Hand-over note after the visit to the highways contractor, with two dealers present

They need a remote-controlled tracked slope mower. Crews now cut road banks and flood dykes with strimmers on ropes. The operator should stand on level ground and stay there. We would sell it through dealers to contractors and councils, about 150 a year.

What they asked for:
- Work on banks up to 45 degrees, up, down and across, in wet rough grass and brambles.
- If the radio signal is lost or the power fails, the cutter stops and the machine stands where it is, even on the steepest bank.
- Cutting width at least 850 mm. Cutting height set from the transmitter, at least from 25 to 180 mm.
- At least 4 km/h on level ground. Radio reach at least 80 m.
- It travels on their small covered trailers: at most 1.9 m long, 1.25 m wide and 0.8 m high, with the cutter at any height, and at most 400 kg.
- Four hours' work in a morning with no mains nearby. Crews carry petrol for their saws.
- 12 V electrics, so that a van can jump-start it.
- Air up to 35 °C, with dust and chaff.
- The cutter must come off with hand tools, as they want to fit other tools later.
- It has to pass a thrown-object test before we can CE mark it.

Works cost should stay under 13,000 euros, with no more than 10,000 euros of tooling for the whole machine.

We are a medium-sized farm machinery works with machining, presses, sawing, welding, sheet metal, painting and assembly. Our regular suppliers cover forgings, plastics, gears, castings, extrusions, rubber, springs, heat treatment, plating, hydraulics and electronics.

## Design

**What a 45 degree bank asks for**

At the 400 kg limit, the pull down the bank is 400 × 9.81 × sin 45° = 2,775 N. Each track takes half. The track's cords run at a radius of 124 mm on the sprocket, so each sprocket needs 1,387 × 0.124 = 172 N m. The brakes must hold the same load with the engine dead.

Across the bank, the centre of gravity must stay lower than its distance to the downhill track's outer edge, 502 mm. Facing down the bank with the head raised, it must also stay lower than its distance behind the idlers' axle. So the heavy units sit low between the tracks. The deck's top is 189 mm above the ground and the crankshaft 322 mm.

**Petrol, oil and a cutter out in front**

A battery loses on mass. Four hours at an average of 4.5 kW take 18 kWh, or about 120 kg of cells at 0.15 kWh/kg. The petrol engine weighs 38 kg and refills from a can. I choose a 10 kW single whose oil and fuel feed are rated for 45 degrees of tilt.

A cutter under the belly would have to fit between the tracks. The tracks are 130 mm wide on 875 mm centres, which leaves 745 mm, and the brief wants 850. So the head goes in front.

A belt from the engine to a head that rises and floats would need a long, moving path. Hoses follow the head easily, so the cutter is hydraulic. The tracks are hydrostatic too, which gives reverse and steering without gearboxes.

**Tracks that climb and hold**

Each side has a 160 cm³ orbital motor on a closed loop held to 14 MPa. That gives 160 × 14 / 2π = 357 N m in theory, 300 after losses, and 260 rated, against 172 needed. At 650 degrees a second, the track runs at 11.3 × 0.124 = 1.4 m/s.

Each motor has a spring-applied brake of 350 N m, which oil pressure releases. The pair gives 700 N m against 344.

The sprocket has 13 teeth. Three rollers a side straddle the track's guide horns with 2 to 4 mm to spare at each flank, and share the side load across a bank with the idlers. Rollers and idlers turn on sealed 6204 bearings behind grass guards. A screw pushes the idler's fork out to tension the track.

**A flail that may hit stones**

Free-swinging knives give way to a stone. Forty-two bent knives hang in pairs at 21 stations, in three rows that each balance about the middle. Their tips turn at a radius of 134 mm and 2,800 rpm, or 39 m/s. They sweep 948 mm. Both edges cut, since the rotor can be reversed.

A motor in line with the rotor would add its 220 mm length, 55 mm hose ends and a 90 mm hose bend: 365 mm on one side, and 1,387 mm in all. Shortening the rotor to get back to 1,250 would leave 811 mm of cut. So the motor sits above and behind the rotor, inboard of the side plate, and two wedge belts drive at one to one. Their cover stands only 76 mm out.

The welded hood can't hold two bores exactly in line, so the rotor has self-aligning bearings. The driven end locates it and the other floats.

**Lifting the head and letting it float**

An electric cylinder on a tower pulls two levers on the hitch. It is self-locking and needs no further valve. From the soles on the ground to the rubber buffers, the knives move from 21 to 205 mm above the ground.

The head weighs an estimated 71 kg, and I allow 10 kg of clinging grass. Taken at the rotor's axis, which is 443 mm from the pivot and level with it when the raised head points down a bank of 32 degrees, that is 81 × 9.81 × 0.443 = 352 N m. The cylinder's arm there is 108 mm, so it pulls 3.3 kN of its 4. The rest lifts about 11 kg at the front flap, 730 mm from the pivot. A front guard carried on the head must weigh less, or the cylinder must be stronger.

Slots in the levers let the head ride over humps. When it drops back, the cylinder may take no more than its static rating of 13 kN. The slots let the rotor fall by up to 78 mm, which brings 81 × 9.81 × 0.078 = 62 J. As the head's weight keeps pulling, a spring at the cylinder needs about 15 mm of give to stop it within that. The model has no such cushion yet, so one must be added to the lift. With the head low, 13 kN would put about 224 MPa into the foot of a tower of 4 mm plates, against a yield of 235. So the plates are 8 mm thick, which brings the stress down to 123 MPa. The foot's front 30 mm stand ahead of the cross tube, where the deck alone would bear them, so two ribs under the deck carry them back to the tube, at about 160 MPa.

**Sharing 10 kW**

At its relief valve, the cutter pump takes 20.3 of the engine's 26.5 N m. The remaining 6 N m at 3,600 rpm is 2.3 kW. On a 45 degree climb, that gives 2,300 / 2,775 N = 0.83 m/s before losses. In heavy growth the machine climbs slowly, and I accept that for a light engine.

Two clutch belts drive the pumps. A spring holds their idler in with 130 N, and a small gear motor lifts it out so that the starter turns the engine alone.

The oil cooler sheds 100 W/K, or 4.5 kW with oil at 80 °C in 35 °C air.

**Making 150 a year without dies**

The cost aim decides the bodywork. A mould or press tool for one cover could use up the whole tooling budget, so covers, hood, frame and tank are laser-cut, folded and welded. This asks for straight bends, flat facets and open corners. Covers are 1.5 mm, the hood 2.5, the deck 4 and the frame sides 6.

The frame is three square tubes between two side plates, which also carry the motors and the inner ends of the rollers.

Rollers and idlers, 1,200 a year together, are sand-cast in ductile iron and turned. A roller turned from solid bar would start at about 10 kg. Axles, hubs, pulleys and housings are turned. Sprockets are laser-cut from wear plate.

Engine, pumps, motors, valves, cooler, cylinder, tracks, bearings and radio are catalogue units. The pumps and hydraulic motors have SAE A flanges and G ports.

**Stopping without asking the processor**

The key switch, the stop button and the receiver's two stop relays lie in series with the coils of the main relays. Opening any one kills the ignition, applies the track brakes, centres the cutter valve and lets the pumps return to neutral. A welded contact in a single main relay would defeat all four, so two have their contacts in series. The relay block has eight places. The status lamp takes none of them, as its 0.4 A can be switched on the controller's board, and that leaves room for the second main relay.

The board's processor is fed from the key switch, so it is awake before the chain closes. It then feeds a weak test current in between the two contacts. Battery voltage there shows that the first has welded; if the loads on the switched rail drain the current, the second has. The board switches on the ignition and the starter only after both have passed, so the engine can't be started by its rope either. The receiver stands on top of the right cover in a plastic case, so steel doesn't screen its aerial.

**Hoses and leads**

Pressure hoses are rated for 210 bar on 140 bar circuits. Two loop forward to the cutter motor with slack for the lift. Case drains run to the tank with no filter in the way. Leads pass through grommets, and those to the controller each have their own hole in its glands.

**Building and servicing it**

The frame is welded and coated first. Forks, wheels, motors, sprockets and tracks follow, then pumps, clutch and engine, then pipes, tank and covers. The head is built aside and bolted on. The roller sets and the knife bushes go between stiff coated plates, so they are 0.4 mm short, and their bolts draw the plates in.

Rotor belts are tensioned by a jack screw that slides the motor. The belly plate unbolts, and has a hole for the oil drain.

**Check against the brief**

- 45 degrees: met for drive torque and the engine's rating. Grip is missed, as the next point shows. Tipping has to be worked out with the front guard on, which brings the centre of gravity nearer the idlers, and then tested. The cut in brambles is to be tested. One track alone can't lift a 400 kg machine up the bank (344 N m against 300), so turns there need both.
- Stopping after a failure: the relay chain cuts ignition and cutter valve, but how fast the rotor stops is to be tested. Standing is met for brake torque, but missed for grip. Holding at 45 degrees takes a friction of tan 45° = 1, which rubber lugs can't be counted on to give in wet grass, so the tracks need steel spikes. Their length, their hold in the lugs and the height at which the machine stands on them have to be worked out, and then their grip tested. With the idlers run right out, the lugs pass the hood's back at 17 mm and its bolt heads at 9 mm, and the spikes must clear both.
- Cutting width: met, 948 mm. The tracks are 1,005 mm wide outside, so each presses down about 28 mm of uncut grass.
- Cutting height: met without spikes, 21 to 205 mm. If they lift the machine by more than about 6 mm, the low end passes 25 mm even with the cylinder run right out, and the cylinder needs more stroke.
- Speed: met on the level, 5 km/h.
- Radio reach: to be tested.
- Size: met. Length is about 1,715 mm with the head down, width 1,112 and height 705. The front guard may add no more than 185 mm to the length.
- Mass: 349 kg, and some 16 kg of oil and fuel on top. That leaves 35 kg for the front guard and the spikes, so the machine must be weighed with them.
- Four hours' work: met by refilling from a can.
- 12 V: met, but the right cover must come off to put jump leads on the battery.
- 35 °C and chaff: to be tested. A rotor held stalled turns 7.7 kW into heat, more than the cooler sheds. So the controller centres the cutter valve once the rotor has run below 2,000 rpm for 3 seconds, and the operator has to switch it on again. At 2,000 rpm the cutter motor's 16 N m put 3.4 kW into the rotor, which leaves 4.3 kW of heat against the cooler's 4.5. The charge pump's 9 L/min at 15 bar add 0.2 kW and the losses of the tracks' drive come on top, which is more than the cooler sheds. So the 2,000 rpm limit must be raised or the cooler enlarged, and the oil's temperature then tested on a climb in heavy growth.
- Cutter off with hand tools: met, with four M12 bolts, two hoses and two leads.
- Thrown objects: missed. Rubber flaps hang at front and back, but the front one ends about 125 mm above the ground with the head down and 435 mm with it raised. The back one leaves 54 to 177 mm, which must be closed too. The front needs a guard that stays near the ground at every cutting height, clear of the knives. How it follows the ground, lets brambles in and stops a stone has to be worked out, within the length, mass and lifting force left for it, before the thrown-object test. The model that follows lacks this guard and the tracks' spikes, and can't be released without them.
- Cost and tooling: not costed, so quotes and works times must be added up before release. Folded sheet, catalogue hydraulics and simple sand castings serve both.
- The drop load on the tower and the front cross tube, and the clutch belts' grip at full torque, are also to be tested.

design.py (build123d, millimetres) builds the pieces and their assembly, and ends with product, the parts list, where each made piece names the folder of its shop programs. Its other words: bodies: what moves as one, the first standing still; joins: how the copies of a body hold; joints: a tree, each at 0 in the pose drawn; stops: copies that meet at the end of a range; loops: pins that close a linkage; couples: gears, screws, belts and cables; rolls: how it runs on the floor; springs: their two ends; cables: drawn only; order: each copy with the way it comes from, and how far; show: about six seconds of the product at work; along: threaded on before the wire is fixed; bends: pressed aside as the other moves; in_place: wound, tied or threaded where it sits; yearly: how many are made in a year; spec: the ratings, loads, sizes and flows of such a product; drives: what moves each axis; tools: tool points with their payload. Part 1 of 5:

FILE: design.py
"""Radio-controlled tracked slope mower: petrol engine, hydrostatic tracks, flail head on an electric lift."""
import math
from functools import cache

from build123d import *

# x runs forward from the sprockets' axis, y to the machine's left. Head sizes are (u, v): forward and up from the rotor's axis.

SIDES = (-1, 1)  # right, left
UP, DOWN = (Align.CENTER, Align.CENTER, Align.MIN), (Align.CENTER, Align.CENTER, Align.MAX)
PITCH = {3: 0.5, 4: 0.7, 6: 1, 8: 1.25, 10: 1.5, 12: 1.75}
CLEAR = {4: 4.5, 6: 6.6, 8: 9, 10: 11, 12: 13}
PORT_D, PORT_DRILL, PORT_DEEP, STUD_L = 20.96, 19.1, 17, 14  # G1/2 oil port and stud, ISO 1179
WIDE_D, WIDE_DRILL, WIDE_STUD_L = 26.44, 24.6, 16  # G3/4 oil port and stud, ISO 1179
SUCTION_D, SUCTION_DEEP, SUCTION_STUD_L, SUCTION_PITCH = 33.25, 21, 18, 2.309  # G1 oil port and stud, ISO 1179
PILOT_D, PILOT_DEEP, PILOT_STUD_L, PILOT_PITCH = 13.16, 14, 12, 1.337  # G1/4 oil port and stud, ISO 1179
PORT_PITCH = 1.814
SAE_PILOT, SAE_BOLTS = 82.55, 106.4  # SAE A two-bolt flange
SEAT_PRESS = 0.02  # a bearing's outer ring in its N7 seat
SHAFT_D, KEY_W, KEY_H, KEY_FLOOR, KEY_TOP = 25, 8, 7, 8.5, 15.8  # DIN 6885 key on a 25 shaft
EDGE_BREAK = 0.3  # brushed by hand onto the cut edges of the large outer plates, which no tumbler takes
DROP_IN = 0.4  # what goes in between stiff welded faces is so much shorter than their gap, for their powder coat; its bolt draws them shut

# Running gear
TRACK_Y, TRACK_W, TRACK_LINKS = 437.5, 130, 41
CARCASS, CORD, LUG_H, HORN_H, HORN_Y, HORN_W = 16, 8, 14, 28, 12, 15
SPROCKET_Z, SPROCKET_R, SPROCKET_TIP, SPROCKET_T, SPROCKET_TEETH = 155, 116, 131, 15, 13
IDLER_X, IDLER_R, IDLER_W, IDLER_HUB = 868, 98, 20, 28
ROLLER_XS, ROLLER_R, ROLLER_HALF, ROLLER_WAIST, ROLLER_HUB = (232, 406, 580), 63, 52, 31, 38
ROLLER_Z, IDLER_Z = ROLLER_R + CARCASS + LUG_H, IDLER_R + CARCASS + LUG_H
WHEEL_BORE, WHEEL_SEAT, WHEEL_BEARING_W, WHEEL_HUB_D = 20, 47, 14, 62  # ball bearing 6204
BEAM_T, BEAM_HALF, BEAM_X, BEAM_Z, BEAM_R = 6, 61.5, (140, 660), (77, 169), 8
FRAME_Y = TRACK_Y - BEAM_HALF - BEAM_T
TIE_BOLT, TIE_TUBE, BEAM_HOLE, RIB_AT, RIB_H = (325, 112), (20, 3), (493, 99), ((146, 129), (490, 107)), 40
GUIDE, GUIDE_WALL, GUIDE_X, GUIDE_Z, LOCK_X, LOCK_L = 50, 4, (452, 700), 172, 622, 20
SLIDE, SLIDE_X, FORK_HALF, FORK_BASE_T, TENSION_T, TENSION_L = 40, (488, 750), 36, 8, 12, 110
HUB_Y, HUB_FLANGE, HUB_L, HUB_BOLTS, HUB_SPIGOT, HUB_KEY = 388, (28, 42), 54, 62, 40, 50
RING_L, DISC_R, DISC_T, DISC_TEETH, PICKUP_XS = 47, 70, 4, 36, (88, 106)
MOTOR_L, MOTOR_TOP, MOTOR_BACK = 150, 52, 42
BRAKE_D, BRAKE_L = 96, 44  # the parking brake on each travel motor's tail
SHOE_X, SHOE_T, SHOE_GAP = (470, 690), 12, 1.5
MOTOR_RIB_X, MOTOR_RIB_Z, MOTOR_RIB_W = (-35, 200), 97, 40

# Frame
TUBE, TUBE_WALL, TUBE_XS, TUBE_Z = 50, 3, (115, 335, 775), 160
DECK_T, DECK_X = 4, (42, 835)
TUBE_TOP, TUBE_LOW = TUBE_Z + TUBE / 2, TUBE_Z - TUBE / 2
DECK_Z = TUBE_TOP + DECK_T
DECK_WINDOWS = ((562, -37, 205, 265), (220, 290, 130, 110), (220, -100, 130, 80), (225, 85, 140, 130), (225, -215, 110, 80), (580, 240, 150, 90), (622, -266, 150, 50))
BEARER_W, BEARER_H, BEARER_T = 50, 40, 3
BELLY_T, BELLY_HALF, BELLY_YS, BELLY_TAB, BELLY_TAB_T = 2, 350, (-270, 270), 26, 8
GUARD_X, GUARD_T, GUARD_Y, GUARD_Z = -192, 3, (-280, 150), (222, 432)
ARM_T, ARM_YS, ARM_BOLT_ZS, ARM_BOLT_Y = 5, (-75, 90), (245, 285), -28
TOWER_Y, TOWER_HALF, TOWER_T, TOWER_BACK_T, TOWER_X, TOWER_TOP = -130, 32, 8, 2, (756, 906), 588
RAIL_D, RAIL_WALL, RAIL_R, RAIL_BOLT_ZS, FOOT_T = 22, 2, 50, (330, 398), 5
RAIL_X, RAIL_KNEE, RAIL_NOSE, RAIL_YS, RAIL_TOP = GUARD_X + GUARD_T + RAIL_D / 2, (588, 594), (800, 478), (-328, 285), 686
RAIL_BACKS = ([(RAIL_X, -205, 309), (RAIL_X, -205, 538), (156, -272, RAIL_TOP), (441, -289, RAIL_TOP)],
              [(RAIL_X, 105, 309), (RAIL_X, 105, 552), (185, 134, RAIL_TOP + 8), (450, 155, RAIL_TOP)])
RAILS = [[*back, (RAIL_KNEE[0], y, RAIL_KNEE[1]), (RAIL_NOSE[0], y, RAIL_NOSE[1]), (RAIL_NOSE[0], y, DECK_Z + FOOT_T)] for back, y in zip(RAIL_BACKS, RAIL_YS)]
FOOT_BOLTS, BAR_BACK, BAR_BOLTS, BAR_PLATE_T, RAIL_SLEEVE = ((22, -24), (22, 24)), 85, (-30, 30), 3, (14, 2.5)

# Lift
PIVOT, PIVOT_D, PIVOT_BOSS, PIVOT_BUSH, PIVOT_L = (785, 105), 20, 38, 26, 27.5
PIVOT_BORE = PIVOT_BUSH - 0.03  # the two bosses are bored in line after welding
LIFT_RANGE = (-21.5, 4)  # 20 to 200 of cutting height: from the soles flat on the ground to the buffers
POST_X, POST_W, POST_T, POST_TOP, BUFFER_Z, BUFFER_D, BUFFER_L, PAD, PAD_T = (776, 830), 54, 3, 298, 272, 40, 30, 44, 6
HITCH_Y, HITCH_T, EAR_HALF, EAR_T, FLAG_T, FLAG_BOLT = 199, 8, 17.5, 8, 6, 34
TORQUE_TUBE, TORQUE_D, TORQUE_WALL, ROD_PIN, TOP_PIN, PIN_D = (880, 150), 48.3, 4, (900, 235), (884, 570), 12
LEVER_HALF, FLOAT, ROD_PIN_L = 16.5, 25, 40
CYLINDER_SHUT, CYLINDER_STROKE, CYLINDER_ROD, CYLINDER_EYE = 326, 65, 25, 28
CYLINDER_NOW = math.dist(ROD_PIN, TOP_PIN)

# Head
ROTOR_AT, HEAD_TILT = (1176, 313), 26
HEAD_HALF, SIDE_T, HOOD_T = 495, 5, 2.5
HEAD_Y = HEAD_HALF + SIDE_T
HOOD = [(255, 38), (232, 100), (103, 187), (-56, 187), (-190, 110), (-183, 5)]  # its back clears the tracks with the idlers run right out
FLAP_T, FLAP_W, FLAP_HALF, FLAP_LAP, FLAP_BOLT_YS, STRIP_T = 5, 128, 487, 19, [155 * k for k in range(-3, 4)], 3
SKID_T, SKID_BOLTS, SOLE_W = 4, [(237 - 139 * k, -68) for k in range(4)], 30
SOLE_DROP, SOLE_SLOPE = 155, math.radians(HEAD_TILT + LIFT_RANGE[0])  # deeper at the toe, so the soles lie level when the head is down, 20 below the knives' circle
SOLE = [(-194, -106), *[(u, SKID_T - (SOLE_DROP + u * math.sin(SOLE_SLOPE)) / math.cos(SOLE_SLOPE)) for u in (-152, 172)], (252, -88)]
WEB_T, HITCH_BOLTS, WEB_TUBE, WEB_TUBE_D, WEB_TUBE_WALL = 5, ((-236, 90), (-246, 22)), (-152, 168), 26.9, 2.6
LIFTING_BOLT, LIFTING_L, LIFTING_T = (0, 165), 43, 4
ROTOR_D, ROTOR_WALL, ROTOR_HALF, DISC_YS, END_DISC_T, PLUG_WELD_D = 88.9, 4, 487, (392, 470), 8, 12
STUB_D, STUB_Y, JOURNAL_D, JOURNAL_Y, ROTOR_SEAT, ROTOR_BEARING_W = 38, 384, 30, 492, 62, 20  # self-aligning ball bearing 2206
SHAFT_CLIP, SHAFT_CLIP_T, SHAFT_GROOVE_W = 28.6, 1.5, 1.6  # DIN 471 groove on 30
BORE_CLIP, BORE_CLIP_T, BORE_GROOVE_W = 65, 2, 2.15  # DIN 472 groove in 62
HOUSING_D, HOUSING_FLANGE, HOUSING_T, HOUSING_IN, HOUSING_OUT, HOUSING_BOLTS, SEAL_D = 76, 132, 8, 17, 22, 112, 42
STATION_ROWS = (0, 1, 2, 0, 2, 1, 2, 1, 0, 2, 1, 0, 2, 1, 0, 1, 0, 2, 0, 1, 2)  # each row's seven stations balance about the middle, so the rotor has no rocking couple
STATIONS, STATION_PITCH, KNIFE_PIVOT, LUG_T, LUG_GAP = len(STATION_ROWS), 44, 66, 6, 9.5
KNIFE_T, KNIFE_W, KNIFE_SHANK, KNIFE_LEG, KNIFE_ANGLE, KNIFE_R, KNIFE_BEVEL, KNIFE_EDGE_L, BUSH_D, BUSH_BORE = 4, 35, 36, 44, 45, 8, 30, 32, 15, 10.3
DRIVE_ANGLE, DRIVE_C, DRIVE_SETTING, PULLEY_Y = 130, 274, (-21, 18), 526
MOTOR_PLATE_T, MOTOR_PLATE_HALF, SLIDE_BOLTS = 8, 50, [(-6, s * 76) for s in SIDES]  # the bolts stand clear of pulley and belts
JACK_X, JACK_H, JACK_L, JACK_T, JACK_W, TONGUE_T = 196, 10, 70, 8, 24, 6
PULLEY_PD, PULLEY_W, PULLEY_GROOVES, PULLEY_RECESS, GROOVE_DEEP = 112, 35, (10, 25), 8, 14  # SPA grooves of 34 degrees, ISO 4183
BELT_W, BELT_H, CLUTCH_BELT_H, BELT_UP, BELT_FLANK = 12.7, 10, 8, 2.8, 17
COVER_T, COVER_R, COVER_Y, COVER_SEAM, COVER_FACET = 1.5, 91, (504.5, 576), 190, 40
COVER_TABS, TAB_T, TAB_BOLT = ((27, 1), (204, 1), (90, -1)), 3, 18

# Engine and pumps
ENGINE_AT, CRANK_H, ENGINE_FEET, ENGINE_FOOT_T = (310, 85, DECK_Z), 133, [(x, y) for x in (-45, -150) for y in (-108, 108)], 16
CRANK_Z = DECK_Z + CRANK_H
PUMP_AT, BRACKET_T, BELT_X, STAY_X, STAY_Y, STAY_Z = (300, -215, CRANK_Z), 6, 330, 110, -180, 228
PUMP_TOP, PUMP_HALF = 70, 62
CLUTCH_PIVOT, CLUTCH_REACH, CLUTCH_R, CLUTCH_X, CLUTCH_T, CLUTCH_BOLTS = (-115, 356.5), 72, PULLEY_PD / 2, 314, 8, ((-24, 22), (24, 22), (0, -28))
CLUTCH_IDLER = (CLUTCH_PIVOT[0] + CLUTCH_REACH, CLUTCH_PIVOT[1])
SPRING_ARM, SPRING_LUG, SPRING_TAB_H, SPRING_D, SPRING_WIRE, HOOK_D, HOOK_LUG = 40, 20, 12, 21, 3, 6, 12
SPRING_L, SPRING_FREE, SPRING_COILS = CLUTCH_PIVOT[1] - SPRING_LUG - DECK_Z - SPRING_TAB_H, 99, 22
KEEPER_R, KEEPER_X, KEEPER_END = PULLEY_PD / 2 + BELT_UP + 4, 332, -150
BELT_GUARD_X, BELT_GUARD_Y, BELT_GUARD_Z, BELT_GUARD_T = (308, 386), (-290, 155), (236, 446), 2
SILL_X, SILL_TOP, SILL_BOLTS = BELT_GUARD_X[1] - BELT_GUARD_T, 255, ((-255, 245), (100, 245))

# Oil
TANK_X, TANK_Y, TANK_TOP, TANK_T, TANK_FLOOR_T = (445, 680), (-183, 110), 400, 2, 3
TANK_BOLTS = [(x, y) for x in (TANK_X[0] - 16, TANK_X[1] + 16) for y in (-150, 70)]
FILLER_AT, LEAK_AT, BOSS_D, BOSS_H, BOSS_SPIGOT = (561, -95), (507, -128), 42, 16, 34
RETURN_AT, SUMP_AT = (600, TANK_Y[1], 295), (620, -37)
STRAINER_AT, STRAINER_FLANGE, STRAINER_HOLE, STRAINER_BOLTS, STRAINER_T = (497, -55), 84, 50, 66, 8
BAFFLE, BAFFLE_H = ((TANK_X[0] + 6, -93), (550, -93), (550, 50)), 140
COOLER_YZ, COOLER, COOLER_TANK, COOLER_BOLT_ZS, COOLER_POST_T = (325, 350), (267, 190, 45), 35, (310, 400), 5  # behind the left cover's side
SCREEN, SCREEN_PITCH, SCREEN_COUNT = (37, 5), (41, 8), (5, 23)
VALVE_AT, VALVE_PAD_T, VALVE_BOLTS, VALVE_H = (622, 45), 10, ((0, -40), (0, 40)), 40
PIPE_D, BRANCH_D, PIPE_WALL, PIPE_R, BRANCH_R, PIPE_Y, FITTING_H, FITTING_SEAT = 15, 10, 1.5, 30, 15, -343, 36, 18
PIPE_PORTS = ((185, -222), (222, -222), (259, -222), (245, -175))
MANIFOLD_ZS, MANIFOLD_Z, MANIFOLD_W, MANIFOLD_DEEP, GALLERY_X, OUTLET_Z, MANIFOLD_BOLTS = (240, 275, 310, 428), (210, 444), 35, 50, 25, 400, ((9, 350), (-9, 385))
GAUGE_Z, GAUGE_SEAT, GAUGE_LEG = 378, 14, 26
TEE_X, TEE_SEAT, PIPE_LEAN, CLAMP_Z, DRAIN_AT, DRAIN_HOLE = 350, 18, 0.13, 365, (-64, -45, SPROCKET_Z), 22.5
ELBOWS, TAIL_L = {PILOT_D: (16, 44, 16), PORT_D: (22, 50, 24), WIDE_D: (26, 58, 32), SUCTION_D: (32, 66, 40)}, 55  # height, reach, ferrule

# Covers and electrics
BOX_W, BOX_TOP, BOX_LOW, SCREEN_LOW, BOX_T, WALL_T, WALL_FLANGE = 215, 458, 285, 250, 1.5, 2.5, 28
BOX_XS, BOX_YS = ((432, 748), (410, 750)), (-195, 125)  # ends and inner edges: right, left
BOX_SCREW_X, BOX_SIDE_ZS, BOX_TOP_YS, BOX_FOOT_YS = 18, (304, 436), (25, 150), (25, 112)
STOP_AT, CASE_AT, CASE_SCREWS, LAMP_AT, LAMP_SCREWS, FUSE_SCREWS, KEY_AT = (485, -312), (621, -298), (-38, 38), (553, 423), (-70, 70), ((496, 375), (521, 330)), (704, 400)
BATTERY_AT, BATTERY, HOLD_RODS, HOLD_T, HOLD_L = (622, -266), (181, 77, 167), (-47, 47), 4, 195
RELAY_AT, RELAY_BOLTS = (160, 180), (-58, 58)  # on the box wall
CONTROL_AT, CONTROL, CONTROL_EARS, BOARD, BOARD_T, BOARD_HOLES, BOARD_Z = (580, 240), (190, 130, 48), (-107, 107), (150, 90), 1.6, (140, 80), 10
TILT_AT, TILT_BOLTS = (580, 335), (-32, 32)
GUARD_GROMMET, TOWER_GROMMET, GROMMET_D, LEAD_GROMMET_D, CASE_LEAD = (-42, 214), 130, 30, 14, 36


# Places and outlines

def aim(at, way, x=None):
    """A place whose z axis points along way."""
    return Plane(at, x_dir=x, z_dir=way).location


def upright(y, t):
    """For a plate drawn in (x, z): it stands with the middle of its thickness at y."""
    return Location((0, y + t / 2, 0), (90, 0, 0))


def across(x, y=0, z=0):
    """For a plate drawn in (y, z): its thickness runs forward from x."""
    return aim((x, y, z), (1, 0, 0), (0, 1, 0))


def outward(s, x, y, z):
    """On side s, y from the middle, pointing away from it."""
    return aim((x, s * y, z), (0, s, 0), (1, 0, 0))


def polar(r, angle):
    return r * math.cos(math.radians(angle)), r * math.sin(math.radians(angle))


def corners(points, radii, close):
    """Lines through the points, with an arc of that radius at each corner."""
    points, runs = [Vector(*p) for p in points], []
    for k, (p, r) in enumerate(zip(points, radii)):
        if r and (close or 0 < k < len(points) - 1):
            a, b = (points[k - 1] - p).normalized(), (points[(k + 1) % len(points)] - p).normalized()
            half = math.radians(a.get_angle(b)) / 2
            runs.append([p + a * (r / math.tan(half)), p + (a + b).normalized() * (r / math.sin(half) - r), p + b * (r / math.tan(half))])
        else:
            runs.append([p])
    edges = []
    for k, run in enumerate(runs):
        if len(run) == 3:
            edges.append(Edge.make_three_point_arc(*run))
        if (close or k < len(runs) - 1) and (run[-1] - runs[(k + 1) % len(runs)][0]).length > 1e-6:
            edges.append(Edge.make_line(run[-1], runs[(k + 1) % len(runs)][0]))
    return Wire(edges)


def outline(*points):
    """A face through (x, y) or (x, y, corner radius)."""
    face = Face(corners([p[:2] for p in points], [p[2] if len(p) > 2 else 0 for p in points], True))
    return face if face.normal_at().Z > 0 else -face


def folded(points, t, r):
    """The section of a bent sheet: the metal lies left of the line through the points; r is the inner radius."""
    points = [Vector(*p) for p in points]
    ways = [(b - a).normalized() for a, b in zip(points, points[1:])]
    near, far = [], []
    for p, a, b in zip(points, [ways[0], *ways], [*ways, ways[-1]]):
        turn, q = a.cross(b).Z, p + Vector(0, 0, 1).cross(a + b) * (t / (1 + a.dot(b)))
        radii = (0, 0) if abs(turn) < 1e-9 else (r + t, r) if turn > 0 else (r, r + t)
        near.append((p.X, p.Y, radii[0]))
        far.append((q.X, q.Y, radii[1]))
    return outline(*near, *far[::-1])


def cut_edges(plate, t):
    """The edges along both sides of a plate's outline and slots."""
    return plate.edges().filter_by(lambda edge: edge.length > t + EDGE_BREAK and not edge.is_closed)


def half_section(points):
    """What a round piece is revolved from: (diameter, z) or (diameter, z, corner radius) round its half section."""
    return Plane.XZ * outline(*[(d / 2, *rest) for d, *rest in points])


def loop_round(wheels, grow=0):
    """The line of a belt, anticlockwise round (x, y, radius); a negative radius presses on its back."""
    wheels, spans, edges = [(Vector(x, y), r + grow) for x, y, r in wheels], [], []
    for (a, ra), (b, rb) in zip(wheels, wheels[1:] + wheels[:1]):
        way = (b - a).normalized().rotate(Axis.Z, math.degrees(math.asin((ra - rb) / (b - a).length)))
        out = way.cross(Vector(0, 0, 1))
        spans.append((a + out * ra, b + out * rb, way))
    for (a, b, way), after in zip(spans, spans[1:] + spans[:1]):
        edges += [Edge.make_line(a, b), Edge.make_tangent_arc(b, way, after[0])]
    return edges


HEAD = Location((ROTOR_AT[0], 0, ROTOR_AT[1]), (0, -HEAD_TILT, 0))
DRIVE = HEAD * Rot(0, -DRIVE_ANGLE, 0)  # x from the rotor to the cutter motor
ENGINE, PUMP = Pos(ENGINE_AT), Pos(PUMP_AT)
CYLINDER_WAY = Vector(ROD_PIN[0] - TOP_PIN[0], 0, ROD_PIN[1] - TOP_PIN[1]).normalized()
CYLINDER = aim((TOP_PIN[0], TOWER_Y, TOP_PIN[1]), CYLINDER_WAY, CYLINDER_WAY.cross(Vector(0, 1, 0)))
RAIL_WAY = Vector(RAIL_NOSE[0] - RAIL_KNEE[0], 0, RAIL_NOSE[1] - RAIL_KNEE[1]).normalized()
BAR_AT = Vector(RAIL_NOSE[0], 0, RAIL_NOSE[1]) - RAIL_WAY * BAR_BACK
BAR_YS = (RAIL_YS[0] + RAIL_D / 2 + BAR_PLATE_T, RAIL_YS[1] - RAIL_D / 2 - BAR_PLATE_T)
TRACK_WHEELS = [(0, SPROCKET_Z, SPROCKET_R), (ROLLER_XS[0], ROLLER_Z, ROLLER_R), (IDLER_X, IDLER_Z, IDLER_R)]
PUMP_WHEELS = [(PUMP_AT[1], CRANK_Z, PULLEY_PD / 2), (ENGINE_AT[1], CRANK_Z, PULLEY_PD / 2), (*CLUTCH_IDLER, -CLUTCH_R - BELT_UP)]
HUB_HOLES = [polar(HUB_BOLTS / 2, 60 * k + 30) for k in range(6)]
HOUSING_HOLES = [polar(HOUSING_BOLTS / 2, 90 * k + 45) for k in range(4)]
ROW_PLACES = [HEAD * Rot(0, 120 * row + HEAD_TILT, 0) for row in range(3)]
STATION_PLACES = [ROW_PLACES[row] * Pos(0, (k - STATIONS // 2) * STATION_PITCH, 0) for k, row in enumerate(STATION_ROWS)]  # the knives hang along -z


def flap_place(end, corner):
    """On the hood's outer face, at the flap bolts' line: x down to the hood's edge, z inward."""
    way = Vector(end[0] - corner[0], 0, end[1] - corner[1]).normalized()
    return aim(Vector(end[0], 0, end[1]) - way * FLAP_LAP, way.cross(Vector(0, -math.copysign(1, end[0]), 0)), way)


FLAP_PLACES = [flap_place(HOOD[0], HOOD[1]), flap_place(HOOD[-1], HOOD[-2])]
TAB_PLACES = [DRIVE * aim((x, -HEAD_Y, -s * COVER_R), (0, -1, 0), (0, 0, -s)) for x, s in COVER_TABS]
WALL_PLACES = [aim((x, y, DECK_Z), (s, 0, 0), (0, s, 0)) for s, xs, y in zip(SIDES, BOX_XS, BOX_YS) for x in xs]
BOX_SCREW_XS = [(a + BOX_SCREW_X, b - BOX_SCREW_X) for a, b in BOX_XS]
BOX_FEET = [(x, y + s * d) for s, xs, y in zip(SIDES, BOX_SCREW_XS, BOX_YS) for x in xs for d in BOX_FOOT_YS]
MANIFOLD_X = BOX_XS[0][0] + WALL_T
MANIFOLD = Pos(MANIFOLD_X, PIPE_Y, 0)
PIPE_START, PIPE_END = CRANK_Z + PUMP_TOP + FITTING_SEAT, MANIFOLD_X - FITTING_SEAT
CLAMP_XS = (208, 243)


def twin_pipe(k, top, knee):
    (x, y), z = PIPE_PORTS[k], MANIFOLD_ZS[k]
    return [(x, y, PIPE_START), (x, y, top), *[(CLAMP_XS[k] + (CLAMP_Z - h) * PIPE_LEAN, PIPE_Y, h) for h in (knee, z)], (PIPE_END, PIPE_Y, z)]


PIPES = {
    "Long drain pipe": twin_pipe(0, 488, 465),
    "Short drain pipe": twin_pipe(1, 492, 472),
    "Relief pipe": [(*PIPE_PORTS[2], PIPE_START), (*PIPE_PORTS[2], 500), (PIPE_PORTS[2][0], PIPE_Y, MANIFOLD_ZS[3]), (TEE_X - TEE_SEAT, PIPE_Y, MANIFOLD_ZS[3])],
    "Branch pipe": [(TEE_X - GAUGE_SEAT, PIPE_Y, GAUGE_Z), (292, PIPE_Y, GAUGE_Z), (292, PIPE_Y, MANIFOLD_ZS[2]), (PIPE_END, PIPE_Y, MANIFOLD_ZS[2])],
    "Motor drain pipe": [(*DRAIN_AT[:2], DRAIN_AT[2] + TEE_SEAT), (*DRAIN_AT[:2], 552), (110, -117, 490), (*PIPE_PORTS[3], 490), (*PIPE_PORTS[3], PIPE_START)],
}

# Ports of the bought hydraulic units, each in its unit's coordinates; x is the way that an elbow points
MOTOR_PORTS = [aim((0, MOTOR_TOP, z), (0, 1, 0), (1, 0, 0)) for z in (-85, -128)]
MOTOR_DRAINS = [aim((s * MOTOR_BACK, 0, -128), (s, 0, 0), (0, 0, -1)) for s in SIDES]
MOTOR_PLACES = [aim((0, s * FRAME_Y, SPROCKET_Z), (0, s, 0), (-s, 0, 0)) for s in SIDES]
PUMP_PIPE_PORTS = [Pos(x - PUMP_AT[0], y - PUMP_AT[1], PUMP_TOP) for x, y in PIPE_PORTS]
PUMP_LOOP_PORTS = [*[aim((-65, y, -PUMP_TOP), (0, 0, -1), (-1, 0, 0)) for y in (-32, 8)], *[aim((x, 40, -PUMP_TOP), (0, 0, -1), (0, 1, 0)) for x in (-314, -282)]]  # right loop, left loop
PARK_VALVE, PARK_BODY = aim((-294, -PUMP_HALF, -18), (0, -1, 0), (1, 0, 0)), (48, 64, 32)
PARK_PORTS = [Location((0, y, PARK_BODY[2]), (0, 0, 180)) for y in (-15, 15)]
BRAKE_PORT = aim((0, 0, -MOTOR_L - BRAKE_L), (0, 0, -1), (1, 0, 0))
SUCTION_PORT, PRESSURE_PORT = (aim((-402, s * 45, 16), (0, s, 0), (1, 0, 2)) for s in SIDES)  # the charge pump draws through the same inlet
VALVE_PORTS = [aim((s * 45, y, VALVE_H / 2), (s, 0, 0), (0, 1, 0)) for s in SIDES for y in (-18, 18)]  # P, T, A, B
COOLER_PORTS = [Pos(18.5 - COOLER[0] / 2, y, COOLER[2]) for y in (-55, 75)]  # out, in
COOLER_FEET = [aim((s * COOLER[0] / 2, z - COOLER_YZ[1], COOLER[2] / 2), (s, 0, 0)) for s in SIDES for z in COOLER_BOLT_ZS]
COOLER_X, COOLER_Y = BOX_XS[1][0] + WALL_T + COOLER[0] / 2, COOLER_YZ[0] - COOLER[2] / 2
VALVE = Pos(*VALVE_AT, TANK_TOP + VALVE_PAD_T)
CUTTER_MOTOR_Y = HEAD_HALF - MOTOR_PLATE_T
CUTTER_MOTOR = DRIVE * aim((DRIVE_C, -CUTTER_MOTOR_Y, 0), (0, -1, 0), (1, 0, 0))
CUTTER_VALVE = Rot(0, 0, -23)
CUTTER_PORTS = [CUTTER_VALVE * aim((x, y, -220), (0, 0, -1)) for x, y in ((22, -10), (-6, -28))]
MANIFOLD_OUTLET = aim((MANIFOLD_DEEP, 0, OUTLET_Z), (1, 0, 0), (0, 1, 0))
FILTER_PORT = aim((-30, 0, 27), (-1, 0, 0))
STRAINER_HOLES = [polar(STRAINER_BOLTS / 2, 90 * k + 45) for k in range(4)]
MANIFOLD_PORTS = [aim((0, 0, z), (-1, 0, 0), (0, 1, 0)) for z in MANIFOLD_ZS]
SAE_HOLES = [(s * SAE_BOLTS / 2, 0) for s in SIDES]
BELLY_BOLTS = [(x + s * (TUBE + BELLY_TAB) / 2, y) for x, s in zip(TUBE_XS, (1, 1, -1)) for y in BELLY_YS]
DECK_NUTS = [*[(CONTROL_AT[0] + x, CONTROL_AT[1]) for x in CONTROL_EARS], *[(TILT_AT[0] + x, TILT_AT[1]) for x in TILT_BOLTS]]
BATTERY_RODS = [(BATTERY_AT[0], BATTERY_AT[1] + y) for y in HOLD_RODS]
ENGINE_BOLTS = [(ENGINE_AT[0] + x, ENGINE_AT[1] + y) for x, y in ENGINE_FEET]
RAIL_FOOT_BOLTS = [(RAIL_NOSE[0] + x, y + d) for y in RAIL_YS for x, d in FOOT_BOLTS]


# Frame

@cache
def make_frame_side(brushed=True):
    with BuildPart() as side:
        with BuildSketch():
            add(outline((0, SPROCKET_Z - 72), (120, BEAM_Z[0], 20), (725, BEAM_Z[0], 10), (765, 127, 10), (805, 127, 5), (805, TUBE_TOP), (125, TUBE_TOP, 30), (24, SPROCKET_Z + 67.9), (0, SPROCKET_Z)))  # its nose lets the drill through to the pivot ears
            with Locations((0, SPROCKET_Z)):
                Circle(72.5)
                Circle(SAE_PILOT / 2 + 0.2, mode=Mode.SUBTRACT)
                with Locations(*SAE_HOLES):
                    Circle(CLEAR[12] / 2, mode=Mode.SUBTRACT)
            with Locations(TIE_BOLT, *[(x, ROLLER_Z) for x in ROLLER_XS]):
                Circle(CLEAR[12] / 2, mode=Mode.SUBTRACT)
        extrude(amount=BEAM_T)
        if brushed:
            chamfer(cut_edges(side, BEAM_T), EDGE_BREAK)
    return side.part


@cache
def make_motor_rib():
    back, front = MOTOR_RIB_X
    with BuildPart() as rib:
        with BuildSketch():
            add(outline((back, 0), (front, 0), (front, 8), (front - 50, MOTOR_RIB_W, 20), (back + 40, MOTOR_RIB_W, 20), (back, 8)))
        extrude(amount=BEAM_T)
    return rib.part


@cache
def make_cross_tube():
    return square_tube(TUBE, TUBE_WALL, 2 * FRAME_Y)


@cache
def make_belly_tab():
    with BuildPart() as tab:
        with BuildSketch():
            Rectangle(BELLY_TAB, 30)
            Circle(6 / 2, mode=Mode.SUBTRACT)
        extrude(amount=BELLY_TAB_T)
    return tab.part


@cache
def make_deck(brushed=True):
    with BuildPart() as deck:
        with BuildSketch():
            add(outline((DECK_X[0], -FRAME_Y), (DECK_X[1], -FRAME_Y, 8), (DECK_X[1], FRAME_Y, 8), (DECK_X[0], FRAME_Y)))
            for x, y, length, width in DECK_WINDOWS:
                with Locations((x, y)):
                    RectangleRounded(length, width, 20, mode=Mode.SUBTRACT)
            for holes, d in ((ENGINE_BOLTS, CLEAR[10]), (TANK_BOLTS + RAIL_FOOT_BOLTS, CLEAR[8]), (BATTERY_RODS + BOX_FEET + DECK_NUTS, CLEAR[6])):
                with Locations(*holes):
                    Circle(d / 2, mode=Mode.SUBTRACT)
        extrude(amount=DECK_T)
        if brushed:
            chamfer(cut_edges(deck, DECK_T), EDGE_BREAK)
    return deck.part


BEARER_X, BEARER_YS = (TUBE_XS[0] + TUBE / 2, TUBE_XS[1] - TUBE / 2), sorted({y for _, y in ENGINE_BOLTS})


def make_engine_bearer():  # carries the engine's feet from one cross tube to the next
    half = BEARER_W / 2
    with BuildPart() as bearer:
        section = Plane.YZ.offset(BEARER_X[0]) * folded([(half, -BEARER_H), (half, 0), (-half, 0), (-half, -BEARER_H)], BEARER_T, BEARER_T)
        extrude(section, amount=BEARER_X[1] - BEARER_X[0])
        with Locations(*{(x, 0) for x, _ in ENGINE_BOLTS}):
            Hole(CLEAR[10] / 2)
    return bearer.part


def make_buffer_post():
    (back, front), half = POST_X, POST_W / 2
    with BuildPart() as post:
        extrude(Plane.XY.offset(DECK_Z) * folded([(back, -half), (front, -half), (front, half), (back, half)], POST_T, POST_T), amount=POST_TOP - DECK_Z)
        extrude(Plane.XZ * outline((back, DECK_Z + 15), (front - 20, POST_TOP), (back, POST_TOP)), amount=half, both=True, mode=Mode.SUBTRACT)
        with Locations(across(front, 0, BUFFER_Z)):
            Cylinder(CLEAR[8] / 2, POST_T, align=DOWN, mode=Mode.SUBTRACT)
    return post.part


def make_cooler_post():
    top = COOLER_BOLT_ZS[1] + 12
    with BuildPart() as post:
        with BuildSketch():
            add(outline((-22, DECK_Z), (16, DECK_Z), (12, top, 6), (-12, top, 6)))
            with Locations(*[(0, z) for z in COOLER_BOLT_ZS]):
                Circle(CLEAR[6] / 2, mode=Mode.SUBTRACT)
        extrude(amount=COOLER_POST_T)
    return post.part


@cache
def make_belly_plate(brushed=True):
    ribs, waist = MOTOR_RIB_X[1], FRAME_Y - MOTOR_RIB_W - 5
    edge = [(TUBE_XS[0] - 22, waist, 8), (ribs - 20, waist, 8), (ribs + 20, BELLY_HALF, 8), (TUBE_XS[2] + 22, BELLY_HALF, 8)]
    with BuildPart() as plate:
        with BuildSketch():
            add(outline(*edge, *[(x, -y, r) for x, y, r in edge[::-1]]))
            with Locations(SUMP_AT):
                Circle(22, mode=Mode.SUBTRACT)  # way to the oil drain
            with Locations(*[(TUBE_XS[2] + 10, s * HITCH_Y) for s in SIDES]):
                RectangleRounded(100, 80, 8, mode=Mode.SUBTRACT)  # room for the lift's pivots
            with Locations(*BELLY_BOLTS):
                Circle(CLEAR[6] / 2, mode=Mode.SUBTRACT)
        extrude(amount=BELLY_T)
        if brushed:
            chamfer(plate.edges().filter_by(Plane.XY), EDGE_BREAK)
    return plate.part


@cache
def make_rear_arm():
    back, front, low, top = GUARD_X + GUARD_T, TUBE_XS[0] - TUBE / 2, ARM_BOLT_ZS[0] - 18, ARM_BOLT_ZS[1] + 18
    with BuildPart() as arm:
        with BuildSketch():
            add(outline((front, TUBE_LOW + 5), (front, TUBE_TOP - 5), (-80, TUBE_TOP - 5, 30), (back + 40, top, 10), (back + 11, top), (back + 11, low), (back + 30, low, 5), (-95, TUBE_LOW - 8, 30), (20, TUBE_LOW - 8, 30)))
            with Locations((DRAIN_AT[0], DRAIN_AT[2])):
                Circle(DRAIN_HOLE / 2, mode=Mode.SUBTRACT)
        extrude(amount=ARM_T)
        flange = Plane.XZ.offset(-top) * folded([(back, 48), (back, 0), (back + 15, 0)], ARM_T, 6)
        extrude(flange, amount=top - low, dir=(0, -1, 0))
        with Locations(*[aim((back, z, -ARM_BOLT_Y + ARM_T), (1, 0, 0)) for z in ARM_BOLT_ZS]):
            Cylinder(CLEAR[8] / 2, ARM_T, align=UP, mode=Mode.SUBTRACT)
    return arm.part


GUARD_HOLES = [(y + ARM_BOLT_Y, z) for y in ARM_YS for z in ARM_BOLT_ZS]
RAIL_HOLES = [(rail[0][1], z) for rail in RAILS for z in RAIL_BOLT_ZS]


@cache
def make_rear_guard(brushed=True):
    (right, left), (low, top) = GUARD_Y, GUARD_Z
    with BuildPart() as guard:
        section = Plane.XZ.offset(-top) * folded([(right, 24), (right, 0), (left, 0), (left, 24)], GUARD_T, 3)
        extrude(section, amount=top - low, dir=(0, -1, 0))
        with Locations(*GUARD_HOLES, *RAIL_HOLES):
            Hole(CLEAR[8] / 2)
        if brushed:
            chamfer(cut_edges(guard, GUARD_T), EDGE_BREAK)
    return guard.part


@cache
def make_pivot_ear():
    x, front = PIVOT[0], TUBE_XS[2] + TUBE / 2
    with BuildPart() as ear:
        with BuildSketch():
            add(outline((x - 30, TUBE_LOW), (x - 26, PIVOT[1] - 26, 22), (x + 50, PIVOT[1] - 26, 22), (x + 50, PIVOT[1] + 25, 30), (x + 30, TUBE_TOP - 5, 4), (front, TUBE_TOP - 5), (front, TUBE_LOW)))
            with Locations(PIVOT):
                Circle(PIVOT_D / 2, mode=Mode.SUBTRACT)  # the four ears are drilled in line after welding
                with Locations((FLAG_BOLT, 0)):
                    Circle(8 / 2, mode=Mode.SUBTRACT)
        extrude(amount=EAR_T)
    return ear.part


@cache
def make_tower_cheek(brushed=True):
    (back, nose), front = TOWER_X, DECK_X[1] - 5
    with BuildPart() as cheek:
        with BuildSketch():
            add(outline((back, DECK_Z), (front, DECK_Z), (front, 390, 30), (nose, 505, 20), (nose, TOWER_TOP, 4), (back, TOWER_TOP, 4)))
            with Locations(TOP_PIN):
                Circle(PIN_D / 2 + 0.15, mode=Mode.SUBTRACT)
            with Locations((back + 22, TOP_PIN[1])):
                Circle(7, mode=Mode.SUBTRACT)  # lifting hole
        extrude(amount=TOWER_T)
        if brushed:
            chamfer(cut_edges(cheek, TOWER_T), EDGE_BREAK)
    return cheek.part


@cache
def make_tower_back():
    with BuildPart() as back:
        with BuildSketch():
            Rectangle(2 * TOWER_HALF, 360, align=(Align.CENTER, Align.MIN))
            with Locations((0, TOWER_GROMMET)):
                Circle(GROMMET_D / 2, mode=Mode.SUBTRACT)  # cable way
        extrude(amount=TOWER_BACK_T)
    return back.part


@cache
def make_tower_rib():  # under the deck, it carries the front of a cheek's foot back to the cross tube
    back, front = TUBE_XS[2] + TUBE / 2, DECK_X[1] - 5
    with BuildPart() as rib:
        with BuildSketch():
            add(outline((back, TUBE_LOW + 5), (back + 8, TUBE_LOW + 5), (front, TUBE_TOP - 10), (front, TUBE_TOP), (back, TUBE_TOP)))
        extrude(amount=TOWER_T)
    return rib.part


@cache
def make_pump_bracket():  # it is the belt guard's back too, and follows the crankcase at a finger-proof gap
    (y, z), top = PUMP_AT[1:], BELT_GUARD_Z[1] - BELT_GUARD_T
    with BuildPart() as bracket:
        with BuildSketch():
            add(outline((y - 78, DECK_Z), (-4, DECK_Z), (-4, 256, 10), (-21, 286, 10), (-21, 398, 30), (-8, 421, 30), (6, 432, 3), (6, top, 3), (y - 78, top, 6)))
            with Locations(GUARD_GROMMET):
                Circle(GROMMET_D / 2, mode=Mode.SUBTRACT)
            with Locations((y, z)):
                Circle(SAE_PILOT / 2 + 0.2, mode=Mode.SUBTRACT)
                with Locations(*SAE_HOLES):
                    Circle(CLEAR[10] / 2, mode=Mode.SUBTRACT)
            with Locations(CLUTCH_PIVOT):
                Circle(10, mode=Mode.SUBTRACT)
                with Locations(*CLUTCH_BOLTS):
                    Circle(CLEAR[6] / 2, mode=Mode.SUBTRACT)
        extrude(amount=BRACKET_T)
    return bracket.part


@cache
def make_pump_gusset():
    with BuildPart() as gusset:
        with BuildSketch():
            add(outline((0, 8), (0, 56), (-10, 56), (-95, 10), (-95, 0), (-8, 0)))
        extrude(amount=BEAM_T)
    return gusset.part


@cache
def make_pump_stay():
    with BuildPart() as stay:
        with BuildSketch():
            add(outline((-35, 0), (35, 0), (16, STAY_Z - DECK_Z + 16, 8), (-16, STAY_Z - DECK_Z + 16, 8)))
            with Locations((0, STAY_Z - DECK_Z)):
                Circle(CLEAR[10] / 2, mode=Mode.SUBTRACT)
        extrude(amount=BEAM_T)
    return stay.part


def bent_tube(points, d, wall, r):
    path = corners(points, [r] * len(points), False)
    with BuildPart() as tube:
        with BuildSketch(Plane(points[0], z_dir=Vector(points[1]) - Vector(points[0]))):
            Circle(d / 2)
            Circle(d / 2 - wall, mode=Mode.SUBTRACT)
        sweep(path=path)
    return tube.part


def rail_holes(k):
    """Where the bolts' sleeves go through a guard rail."""
    return [*[across(RAIL_X - RAIL_D / 2, RAILS[k][0][1], z) for z in RAIL_BOLT_ZS],
            *[aim(BAR_AT + RAIL_WAY * d + Vector(0, RAIL_YS[k] - RAIL_D / 2, 0), (0, 1, 0), RAIL_WAY) for d in BAR_BOLTS]]


SLEEVE_HOLE = RAIL_SLEEVE[0] + 0.2


def guard_rail(k):
    with BuildPart() as rail:
        add(bent_tube(RAILS[k], RAIL_D, RAIL_WALL, RAIL_R))
        with Locations(*[at * Pos(0, 0, -1) for at in rail_holes(k)]):
            Cylinder(SLEEVE_HOLE / 2, RAIL_D + 2, align=UP, mode=Mode.SUBTRACT)
    return rail.part


def make_right_rail():
    return guard_rail(0)


def make_left_rail():
    return guard_rail(1)


@cache
def make_rail_foot():
    with BuildPart() as foot:
        with BuildSketch():
            add(outline((-20, -20, 6), (10, -37, 6), (35, -37, 6), (35, 37, 6), (10, 37, 6), (-20, 20, 6)))
            Circle(3, mode=Mode.SUBTRACT)  # drain
            with Locations(*FOOT_BOLTS):
                Circle(CLEAR[8] / 2, mode=Mode.SUBTRACT)
        extrude(amount=FOOT_T)
    return foot.part


def round_tube(d, wall, length):
    with BuildPart() as tube:
        with BuildSketch():
            Circle(d / 2)
            Circle(d / 2 - wall, mode=Mode.SUBTRACT)
        extrude(amount=length)
    return tube.part


@cache
def make_rail_sleeve():  # keeps its bolt from crushing the rail
    return round_tube(*RAIL_SLEEVE, RAIL_D)


def make_cross_bar():
    return round_tube(RAIL_D, RAIL_WALL, BAR_YS[1] - BAR_YS[0])


@cache
def make_bar_plate():
    with BuildPart() as plate:
        with BuildSketch():
            RectangleRounded(86, 34, 6)
            Circle(2.5, mode=Mode.SUBTRACT)  # vent
            with Locations(*[(x, 0) for x in BAR_BOLTS]):
                Circle(CLEAR[8] / 2, mode=Mode.SUBTRACT)
        extrude(amount=BAR_PLATE_T)
    return plate.part


# Running gear

def beam_plate(hand, brushed):
    """The outer plate of a track beam, bent round its front end; z runs inward from its outer face."""
    (back, front), (low, top), deep = BEAM_X, BEAM_Z, BEAM_T + 2 * BEAM_HALF
    with BuildPart() as plate:
        with BuildSketch():
            add(outline((front - 20, low), (front - 20, top), (78, top, 4), (78, 141, 4), (back, 135), (back + 55, low, 10)))
            with Locations(TIE_BOLT, *[(x, ROLLER_Z) for x in ROLLER_XS]):
                Circle(CLEAR[12] / 2, mode=Mode.SUBTRACT)
            with Locations(BEAM_HOLE):
                Circle(5, mode=Mode.SUBTRACT)
            with Locations(*[(x, SPROCKET_Z) for x in PICKUP_XS]):
                Circle(CLEAR[4] / 2, mode=Mode.SUBTRACT)
        extrude(amount=BEAM_T)
        nose = Plane.XZ.offset(-top) * folded([(front - 20, 0), (front, 0), (front, deep)], BEAM_T, BEAM_R)
        extrude(nose, amount=top - low, dir=(0, -1, 0))
        with Locations((front, GUIDE_Z, BEAM_T + BEAM_HALF)):
            Box(30, GUIDE, GUIDE + 0.6, mode=Mode.SUBTRACT)
        if hand < 0:
            mirror(about=Plane.XY, mode=Mode.REPLACE)
        if brushed:
            chamfer(cut_edges(plate, BEAM_T), EDGE_BREAK)
    return plate.part


def make_right_beam_plate(brushed=True):
    return beam_plate(-1, brushed)


def make_left_beam_plate(brushed=True):
    return beam_plate(1, brushed)


@cache
def make_beam_rib():
    with BuildPart() as rib:
        with BuildSketch():
            Rectangle(2 * BEAM_HALF, RIB_H, align=(Align.CENTER, Align.MIN))
        extrude(amount=BEAM_T)
    return rib.part


def square_tube(size, wall, length):
    with BuildPart() as tube:
        with BuildSketch():
            RectangleRounded(size, size, 1.5 * wall)
            RectangleRounded(size - 2 * wall, size - 2 * wall, 0.5 * wall, mode=Mode.SUBTRACT)
        extrude(amount=length)
    return tube.part


@cache
def make_guide_tube():
    with BuildPart() as tube:
        add(square_tube(GUIDE, GUIDE_WALL, GUIDE_X[1] - GUIDE_X[0]))
        with Locations(aim((GUIDE / 2, 0, LOCK_X - GUIDE_X[0]), (-1, 0, 0))):
            Cylinder(CLEAR[10] / 2, 2 * GUIDE_WALL, align=UP, mode=Mode.SUBTRACT)
    return tube.part


def top_run(x):
    """The height of the inner face of a track's top run."""
    run = loop_round(TRACK_WHEELS)[-2]
    a, b = run.position_at(0), run.position_at(1)
    return a.Y + (b.Y - a.Y) * (x - a.X) / (b.X - a.X)


def make_track_shoe():  # the top run slides on it between its horns, which keeps them off the guide tube
    (back, front), low = SHOE_X, GUIDE_Z + GUIDE / 2
    crown = [(x, top_run(x) - SHOE_GAP, 40) for x in (front - 35, back + 35)]
    with BuildPart() as shoe:
        with BuildSketch():
            add(outline((back, low), (back + 45, low), (back + 55, low + 22, 8), (front - 55, low + 17, 8), (front - 45, low), (front, low), (front, low + 20, 6), *crown, (back, low + 28, 6)))
        extrude(amount=SHOE_T)
    return shoe.part


@cache
def make_tension_plate():
    with BuildPart() as plate:
        with BuildSketch():
            RectangleRounded(GUIDE, GUIDE, 1.5 * GUIDE_WALL)
            Circle(12 / 2, mode=Mode.SUBTRACT)
        extrude(amount=TENSION_T)
    return plate.part


@cache
def make_fork_slide():
    return square_tube(SLIDE, TUBE_WALL, SLIDE_X[1] - SLIDE_X[0])


@cache
def make_slide_end():
    with BuildPart() as end:
        with BuildSketch():
            RectangleRounded(SLIDE - 3, SLIDE - 3, 3)
            with Locations((0, (3 - SLIDE) / 2)):
                Circle(5, mode=Mode.SUBTRACT)  # vent
        extrude(amount=FORK_BASE_T)
    return end.part


@cache
def make_fork_base():
    with BuildPart() as base:
        with BuildSketch():
            Rectangle(2 * FORK_HALF, GUIDE)
        extrude(amount=FORK_BASE_T)
    return base.part


@cache
def make_fork_cheek():
    back, low, top = SLIDE_X[1], GUIDE_Z - GUIDE / 2, GUIDE_Z + GUIDE / 2
    with BuildPart() as cheek:
        with BuildSketch():
            add(outline((back, low), (back + 25, low, 20), (IDLER_X - 30, IDLER_Z - 22, 20), (IDLER_X + 24, IDLER_Z - 22, 20), (IDLER_X + 24, IDLER_Z + 20, 20), (back + 70, top, 20), (back, top)))
            with Locations((IDLER_X, IDLER_Z)):
                Circle(CLEAR[12] / 2, mode=Mode.SUBTRACT)
        extrude(amount=BEAM_T)
    return cheek.part


def both_ends(half):
    """A section that is the same at both ends, from its upper half."""
    return half + [(d, -z, *radius) for d, z, *radius in half[::-1]]


def wheel_bore(hub):
    seat = WHEEL_SEAT - SEAT_PRESS
    return [(seat + 1.6, hub), (seat, hub - 0.8), (seat, hub - WHEEL_BEARING_W), (WHEEL_SEAT - 6, hub - WHEEL_BEARING_W)]


ROLLER_D, ROLLER_RECESS, IDLER_D = 2 * ROLLER_R, (114, 110), 2 * IDLER_R

@cache
def make_roller():
    mouth, floor = ROLLER_RECESS
    with BuildPart() as roller:
        half = [(WHEEL_HUB_D, ROLLER_WAIST - 2, 4), (ROLLER_D, ROLLER_WAIST), (ROLLER_D, ROLLER_HALF - 2), (ROLLER_D - 4, ROLLER_HALF), (mouth, ROLLER_HALF), (floor, ROLLER_HUB, 4), *wheel_bore(ROLLER_HUB)]
        revolve(half_section(both_ends(half)), Axis.Z)
    return roller.part


@cache
def make_idler():
    d, half = IDLER_D, IDLER_W / 2
    with BuildPart() as idler:
        section = half_section(both_ends([(d, half - 2), (d - 4, half), (WHEEL_HUB_D + 3, half, 5), (WHEEL_HUB_D + 2, IDLER_HUB), *wheel_bore(IDLER_HUB)]))
        revolve(section, Axis.Z)
    return idler.part


AXLE_TAP, ROLLER_STACK_HALF = 24, BEAM_HALF - DROP_IN / 2


def tapped_end(d, z, deep):
    """A blind tapped hole in the end at z, with the drill's point."""
    core, floor = round(d - PITCH[d] + 0.01, 1), z - deep - 3 * PITCH[d]
    return [(d, z), (d, z - deep), (core, z - deep), (core, floor), (0, floor - 0.3 * core)]


def wheel_axle(half, hub):
    with BuildPart() as axle:
        section = half_section(both_ends([(25, hub - WHEEL_BEARING_W), (WHEEL_BORE, hub - WHEEL_BEARING_W), (WHEEL_BORE, half - 1), (WHEEL_BORE - 2, half), *tapped_end(12, half, AXLE_TAP)]))
        revolve(section, Axis.Z)
    return axle.part


@cache
def make_roller_axle():
    return wheel_axle(ROLLER_STACK_HALF - 0.1, ROLLER_HUB)


@cache
def make_idler_axle():
    return wheel_axle(FORK_HALF - 0.1, IDLER_HUB)


GUARD_BORE, GUARD_DISC = WHEEL_BORE + 0.2, (1.5, 4.5)


def grass_guard(length):
    """A spacer on the inner ring, with a disc that keeps stems off the bearing's seal."""
    near, far = GUARD_DISC
    with BuildPart() as guard:
        section = half_section([(GUARD_BORE, 0), (27, 0), (27, near), (58, near), (58, far), (30, far), (30, length - 0.5), (29, length), (GUARD_BORE, length)])
        revolve(section, Axis.Z)
    return guard.part


@cache
def make_roller_guard():
    return grass_guard(ROLLER_STACK_HALF - ROLLER_HUB)


@cache
def make_idler_guard():
    return grass_guard(FORK_HALF - IDLER_HUB)


@cache
def make_tie_sleeve():
    return round_tube(*TIE_TUBE, 2 * BEAM_HALF)


@cache
def make_sprocket():
    root = SPROCKET_R - 0.3
    with BuildPart() as sprocket:
        with BuildSketch():
            Circle(root)
            with PolarLocations(0, SPROCKET_TEETH, start_angle=180):
                add(outline((root - 5, -13.5), (SPROCKET_TIP, -6, 3), (SPROCKET_TIP, 6, 3), (root - 5, 13.5)))
            with PolarLocations(0, 6):
                add(outline((50, -13, 7), (92, -35, 8), (100, 0, 40), (92, 35, 8), (50, 13, 7)), mode=Mode.SUBTRACT)
            Circle(HUB_SPIGOT / 2 + 0.15, mode=Mode.SUBTRACT)
            with Locations(*HUB_HOLES):
                Circle(CLEAR[8] / 2, mode=Mode.SUBTRACT)
        extrude(amount=SPROCKET_T)
    return sprocket.part


def keyed_bore(d, length):
    return [(d + 1.2, length), (d, length - 0.6), (d, 0.6), (d + 1.2, 0)]


HUB_SECTION = [(48, 0), (50, 1), (50, HUB_FLANGE[0]), (84, HUB_FLANGE[0]), (84, HUB_FLANGE[1]), (HUB_SPIGOT, HUB_FLANGE[1]), (HUB_SPIGOT, HUB_L - 1), (HUB_SPIGOT - 2, HUB_L), *keyed_bore(SHAFT_D, HUB_L)]


@cache
def make_sprocket_hub():
    with BuildPart() as hub:
        revolve(half_section(HUB_SECTION), Axis.Z)
        Box(KEY_TOP, KEY_W, HUB_L, align=(Align.MIN, Align.CENTER, Align.MIN), mode=Mode.SUBTRACT)
        with Locations(*HUB_HOLES):
            Hole(8 / 2)
    return hub.part


RING_SECTION = [(43, 0), (79, 0), (80, 0.5), (80, RING_L - 0.5), (79, RING_L), (43, RING_L)]


@cache
def make_disc_spacer():
    with BuildPart() as ring:
        revolve(half_section(RING_SECTION), Axis.Z)
        with Locations(*HUB_HOLES):
            Hole(CLEAR[8] / 2)
    return ring.part


@cache
def make_speed_disc():
    with BuildPart() as disc:
        with BuildSketch():
            Circle(DISC_R)
            with PolarLocations(DISC_R, DISC_TEETH):
                Rectangle(16, 5.5, mode=Mode.SUBTRACT)
            Circle(14, mode=Mode.SUBTRACT)
            with Locations(*HUB_HOLES):
                Circle(CLEAR[8] / 2, mode=Mode.SUBTRACT)
        extrude(amount=DISC_T)
    return disc.part


END_WASHER_T = 4


@cache
def make_end_washer():
    with BuildPart() as washer:
        with BuildSketch():
            Circle(18)
            Circle(CLEAR[8] / 2, mode=Mode.SUBTRACT)
        extrude(amount=END_WASHER_T)
    return washer.part


@cache
def make_track():
    cord = loop_round(TRACK_WHEELS, CORD)
    length = sum(edge.length for edge in cord)

    def station(k):
        """Link k from the hole at the sprocket's back: x along the track, y inward from the cords."""
        s = (length - cord[-1].length + math.radians(cord[-1].tangent_at(0).get_angle(Vector(0, -1, 0))) * (SPROCKET_R + CORD) + k * length / TRACK_LINKS) % length
        for edge in cord:
            if s <= edge.length:
                return aim(edge.position_at(s / edge.length), (0, 0, 1), edge.tangent_at(s / edge.length))
            s -= edge.length

    holes, cores = [station(k) for k in range(TRACK_LINKS)], [station(k + 0.5) for k in range(TRACK_LINKS)]
    foot, crown, half = CORD - CARCASS + 3, CORD - CARCASS - LUG_H, TRACK_W / 2
    with BuildPart() as track:
        with BuildSketch():
            add(Face(Wire(loop_round(TRACK_WHEELS, CARCASS))))
            add(Face(Wire(loop_round(TRACK_WHEELS))), mode=Mode.SUBTRACT)
        extrude(amount=half, both=True)
        lug, horn = outline((-17, foot), (17, foot), (8, crown), (-8, crown)), outline((-15, CORD - 3), (15, CORD - 3), (6, CORD + HORN_H), (-6, CORD + HORN_H))
        for shape, places, z, width in ((lug, holes, -half, 40), (lug, holes, half - 40, 40), (lug, cores, -32, 64), (horn, cores, HORN_Y, HORN_W), (horn, cores, -HORN_Y - HORN_W, HORN_W)):
            extrude([at * Pos(0, 0, z) * shape for at in places], amount=width, dir=(0, 0, 1))
        with Locations(*holes):
            Box(29, CARCASS + 4, 20, mode=Mode.SUBTRACT)
    return track.part


# Lift

def on_frame(u, v):
    """A point of the head as (x, z) of the frame."""
    p = (HEAD * Pos(u, 0, v)).position
    return p.X, p.Z


# On a hitch arm's back, z toward the buffer: the pad meets it squarely at the top of the lift
PAD_PLACE = Pos(PIVOT[0], 0, PIVOT[1]) * Rot(0, LIFT_RANGE[1], 0) * aim((POST_X[1] + BUFFER_L + PAD_T - PIVOT[0], 0, BUFFER_Z - PIVOT[1]), (-1, 0, 0), (0, 0, 1))


@cache
def make_hitch_arm():
    x, z = PIVOT
    seat = [(p.X, p.Z) for p in ((PAD_PLACE * Pos(d, 0, 0)).position for d in (PAD / 2, -PAD / 2))]
    with BuildPart() as arm:
        with BuildSketch():
            add(outline((x + 6, z - 26), (908, 108, 35), (972, 215, 20), (945, 314, 15), (903, 314, 15), *seat, (866, 195, 30), (840, 155, 30), (x + 15, z + 15), (x, z)))
            with Locations(PIVOT):
                Circle(27)
                Circle(PIVOT_BOSS / 2 + 0.15, mode=Mode.SUBTRACT)
            with Locations(TORQUE_TUBE):
                Circle(TORQUE_D / 2 + 0.2, mode=Mode.SUBTRACT)
            with Locations(*[on_frame(*p) for p in HITCH_BOLTS]):
                Circle(CLEAR[12] / 2, mode=Mode.SUBTRACT)
        extrude(amount=HITCH_T)
    return arm.part


def make_buffer_pad():
    with BuildPart() as pad:
        with BuildSketch():
            RectangleRounded(PAD, PAD, 6)
        extrude(amount=PAD_T)
    return pad.part


TORQUE_HALF = HITCH_Y + HITCH_T / 2 + 6


def make_torque_tube():
    return round_tube(TORQUE_D, TORQUE_WALL, 2 * TORQUE_HALF)


@cache
def make_lift_lever():
    angle = math.degrees(math.atan2(ROD_PIN[1] - TORQUE_TUBE[1], ROD_PIN[0] - TORQUE_TUBE[0]))
    with BuildPart() as lever:
        with BuildSketch():
            add(Face(Wire(loop_round([(*TORQUE_TUBE, 36), (*ROD_PIN, 16)]))))
            with Locations(TORQUE_TUBE):
                Circle(TORQUE_D / 2 + 0.2, mode=Mode.SUBTRACT)
            with Locations(Vector(ROD_PIN) - Vector(polar(FLOAT / 2, angle))):
                SlotCenterToCenter(FLOAT, PIN_D + 0.3, rotation=angle, mode=Mode.SUBTRACT)  # the head hangs in the slot's end, and can ride up over a hump
        extrude(amount=BEAM_T)
    return lever.part


@cache
def make_pivot_boss():
    with BuildPart() as boss:
        section = half_section([(PIVOT_BOSS - 1, 0), (PIVOT_BOSS, 0.5), (PIVOT_BOSS, PIVOT_L - 0.5), (PIVOT_BOSS - 1, PIVOT_L), *keyed_bore(PIVOT_BORE, PIVOT_L)])
        revolve(section, Axis.Z)
    return boss.part


PIVOT_GRIP = EAR_HALF + EAR_T
PIVOT_PIN_L = 2 * PIVOT_GRIP + FLAG_T + 8


def make_pivot_pin():
    d, end = PIVOT_D - 0.03, FLAG_T + 4
    with BuildPart() as pin:
        revolve(half_section([(0, end - PIVOT_PIN_L), (d - 2, end - PIVOT_PIN_L), (d, end - PIVOT_PIN_L + 2), (d, end - 1), (d - 2, end), (0, end)]), Axis.Z)
    return pin.part


def make_pin_flag():
    with BuildPart() as flag:
        with BuildSketch():
            add(Face(Wire(loop_round([(0, 0, 19), (FLAG_BOLT, 0, 13)]))))
            Circle(PIVOT_D / 2 + 0.1, mode=Mode.SUBTRACT)
            with Locations((FLAG_BOLT, 0)):
                Circle(CLEAR[8] / 2, mode=Mode.SUBTRACT)
        extrude(amount=FLAG_T)
    return flag.part
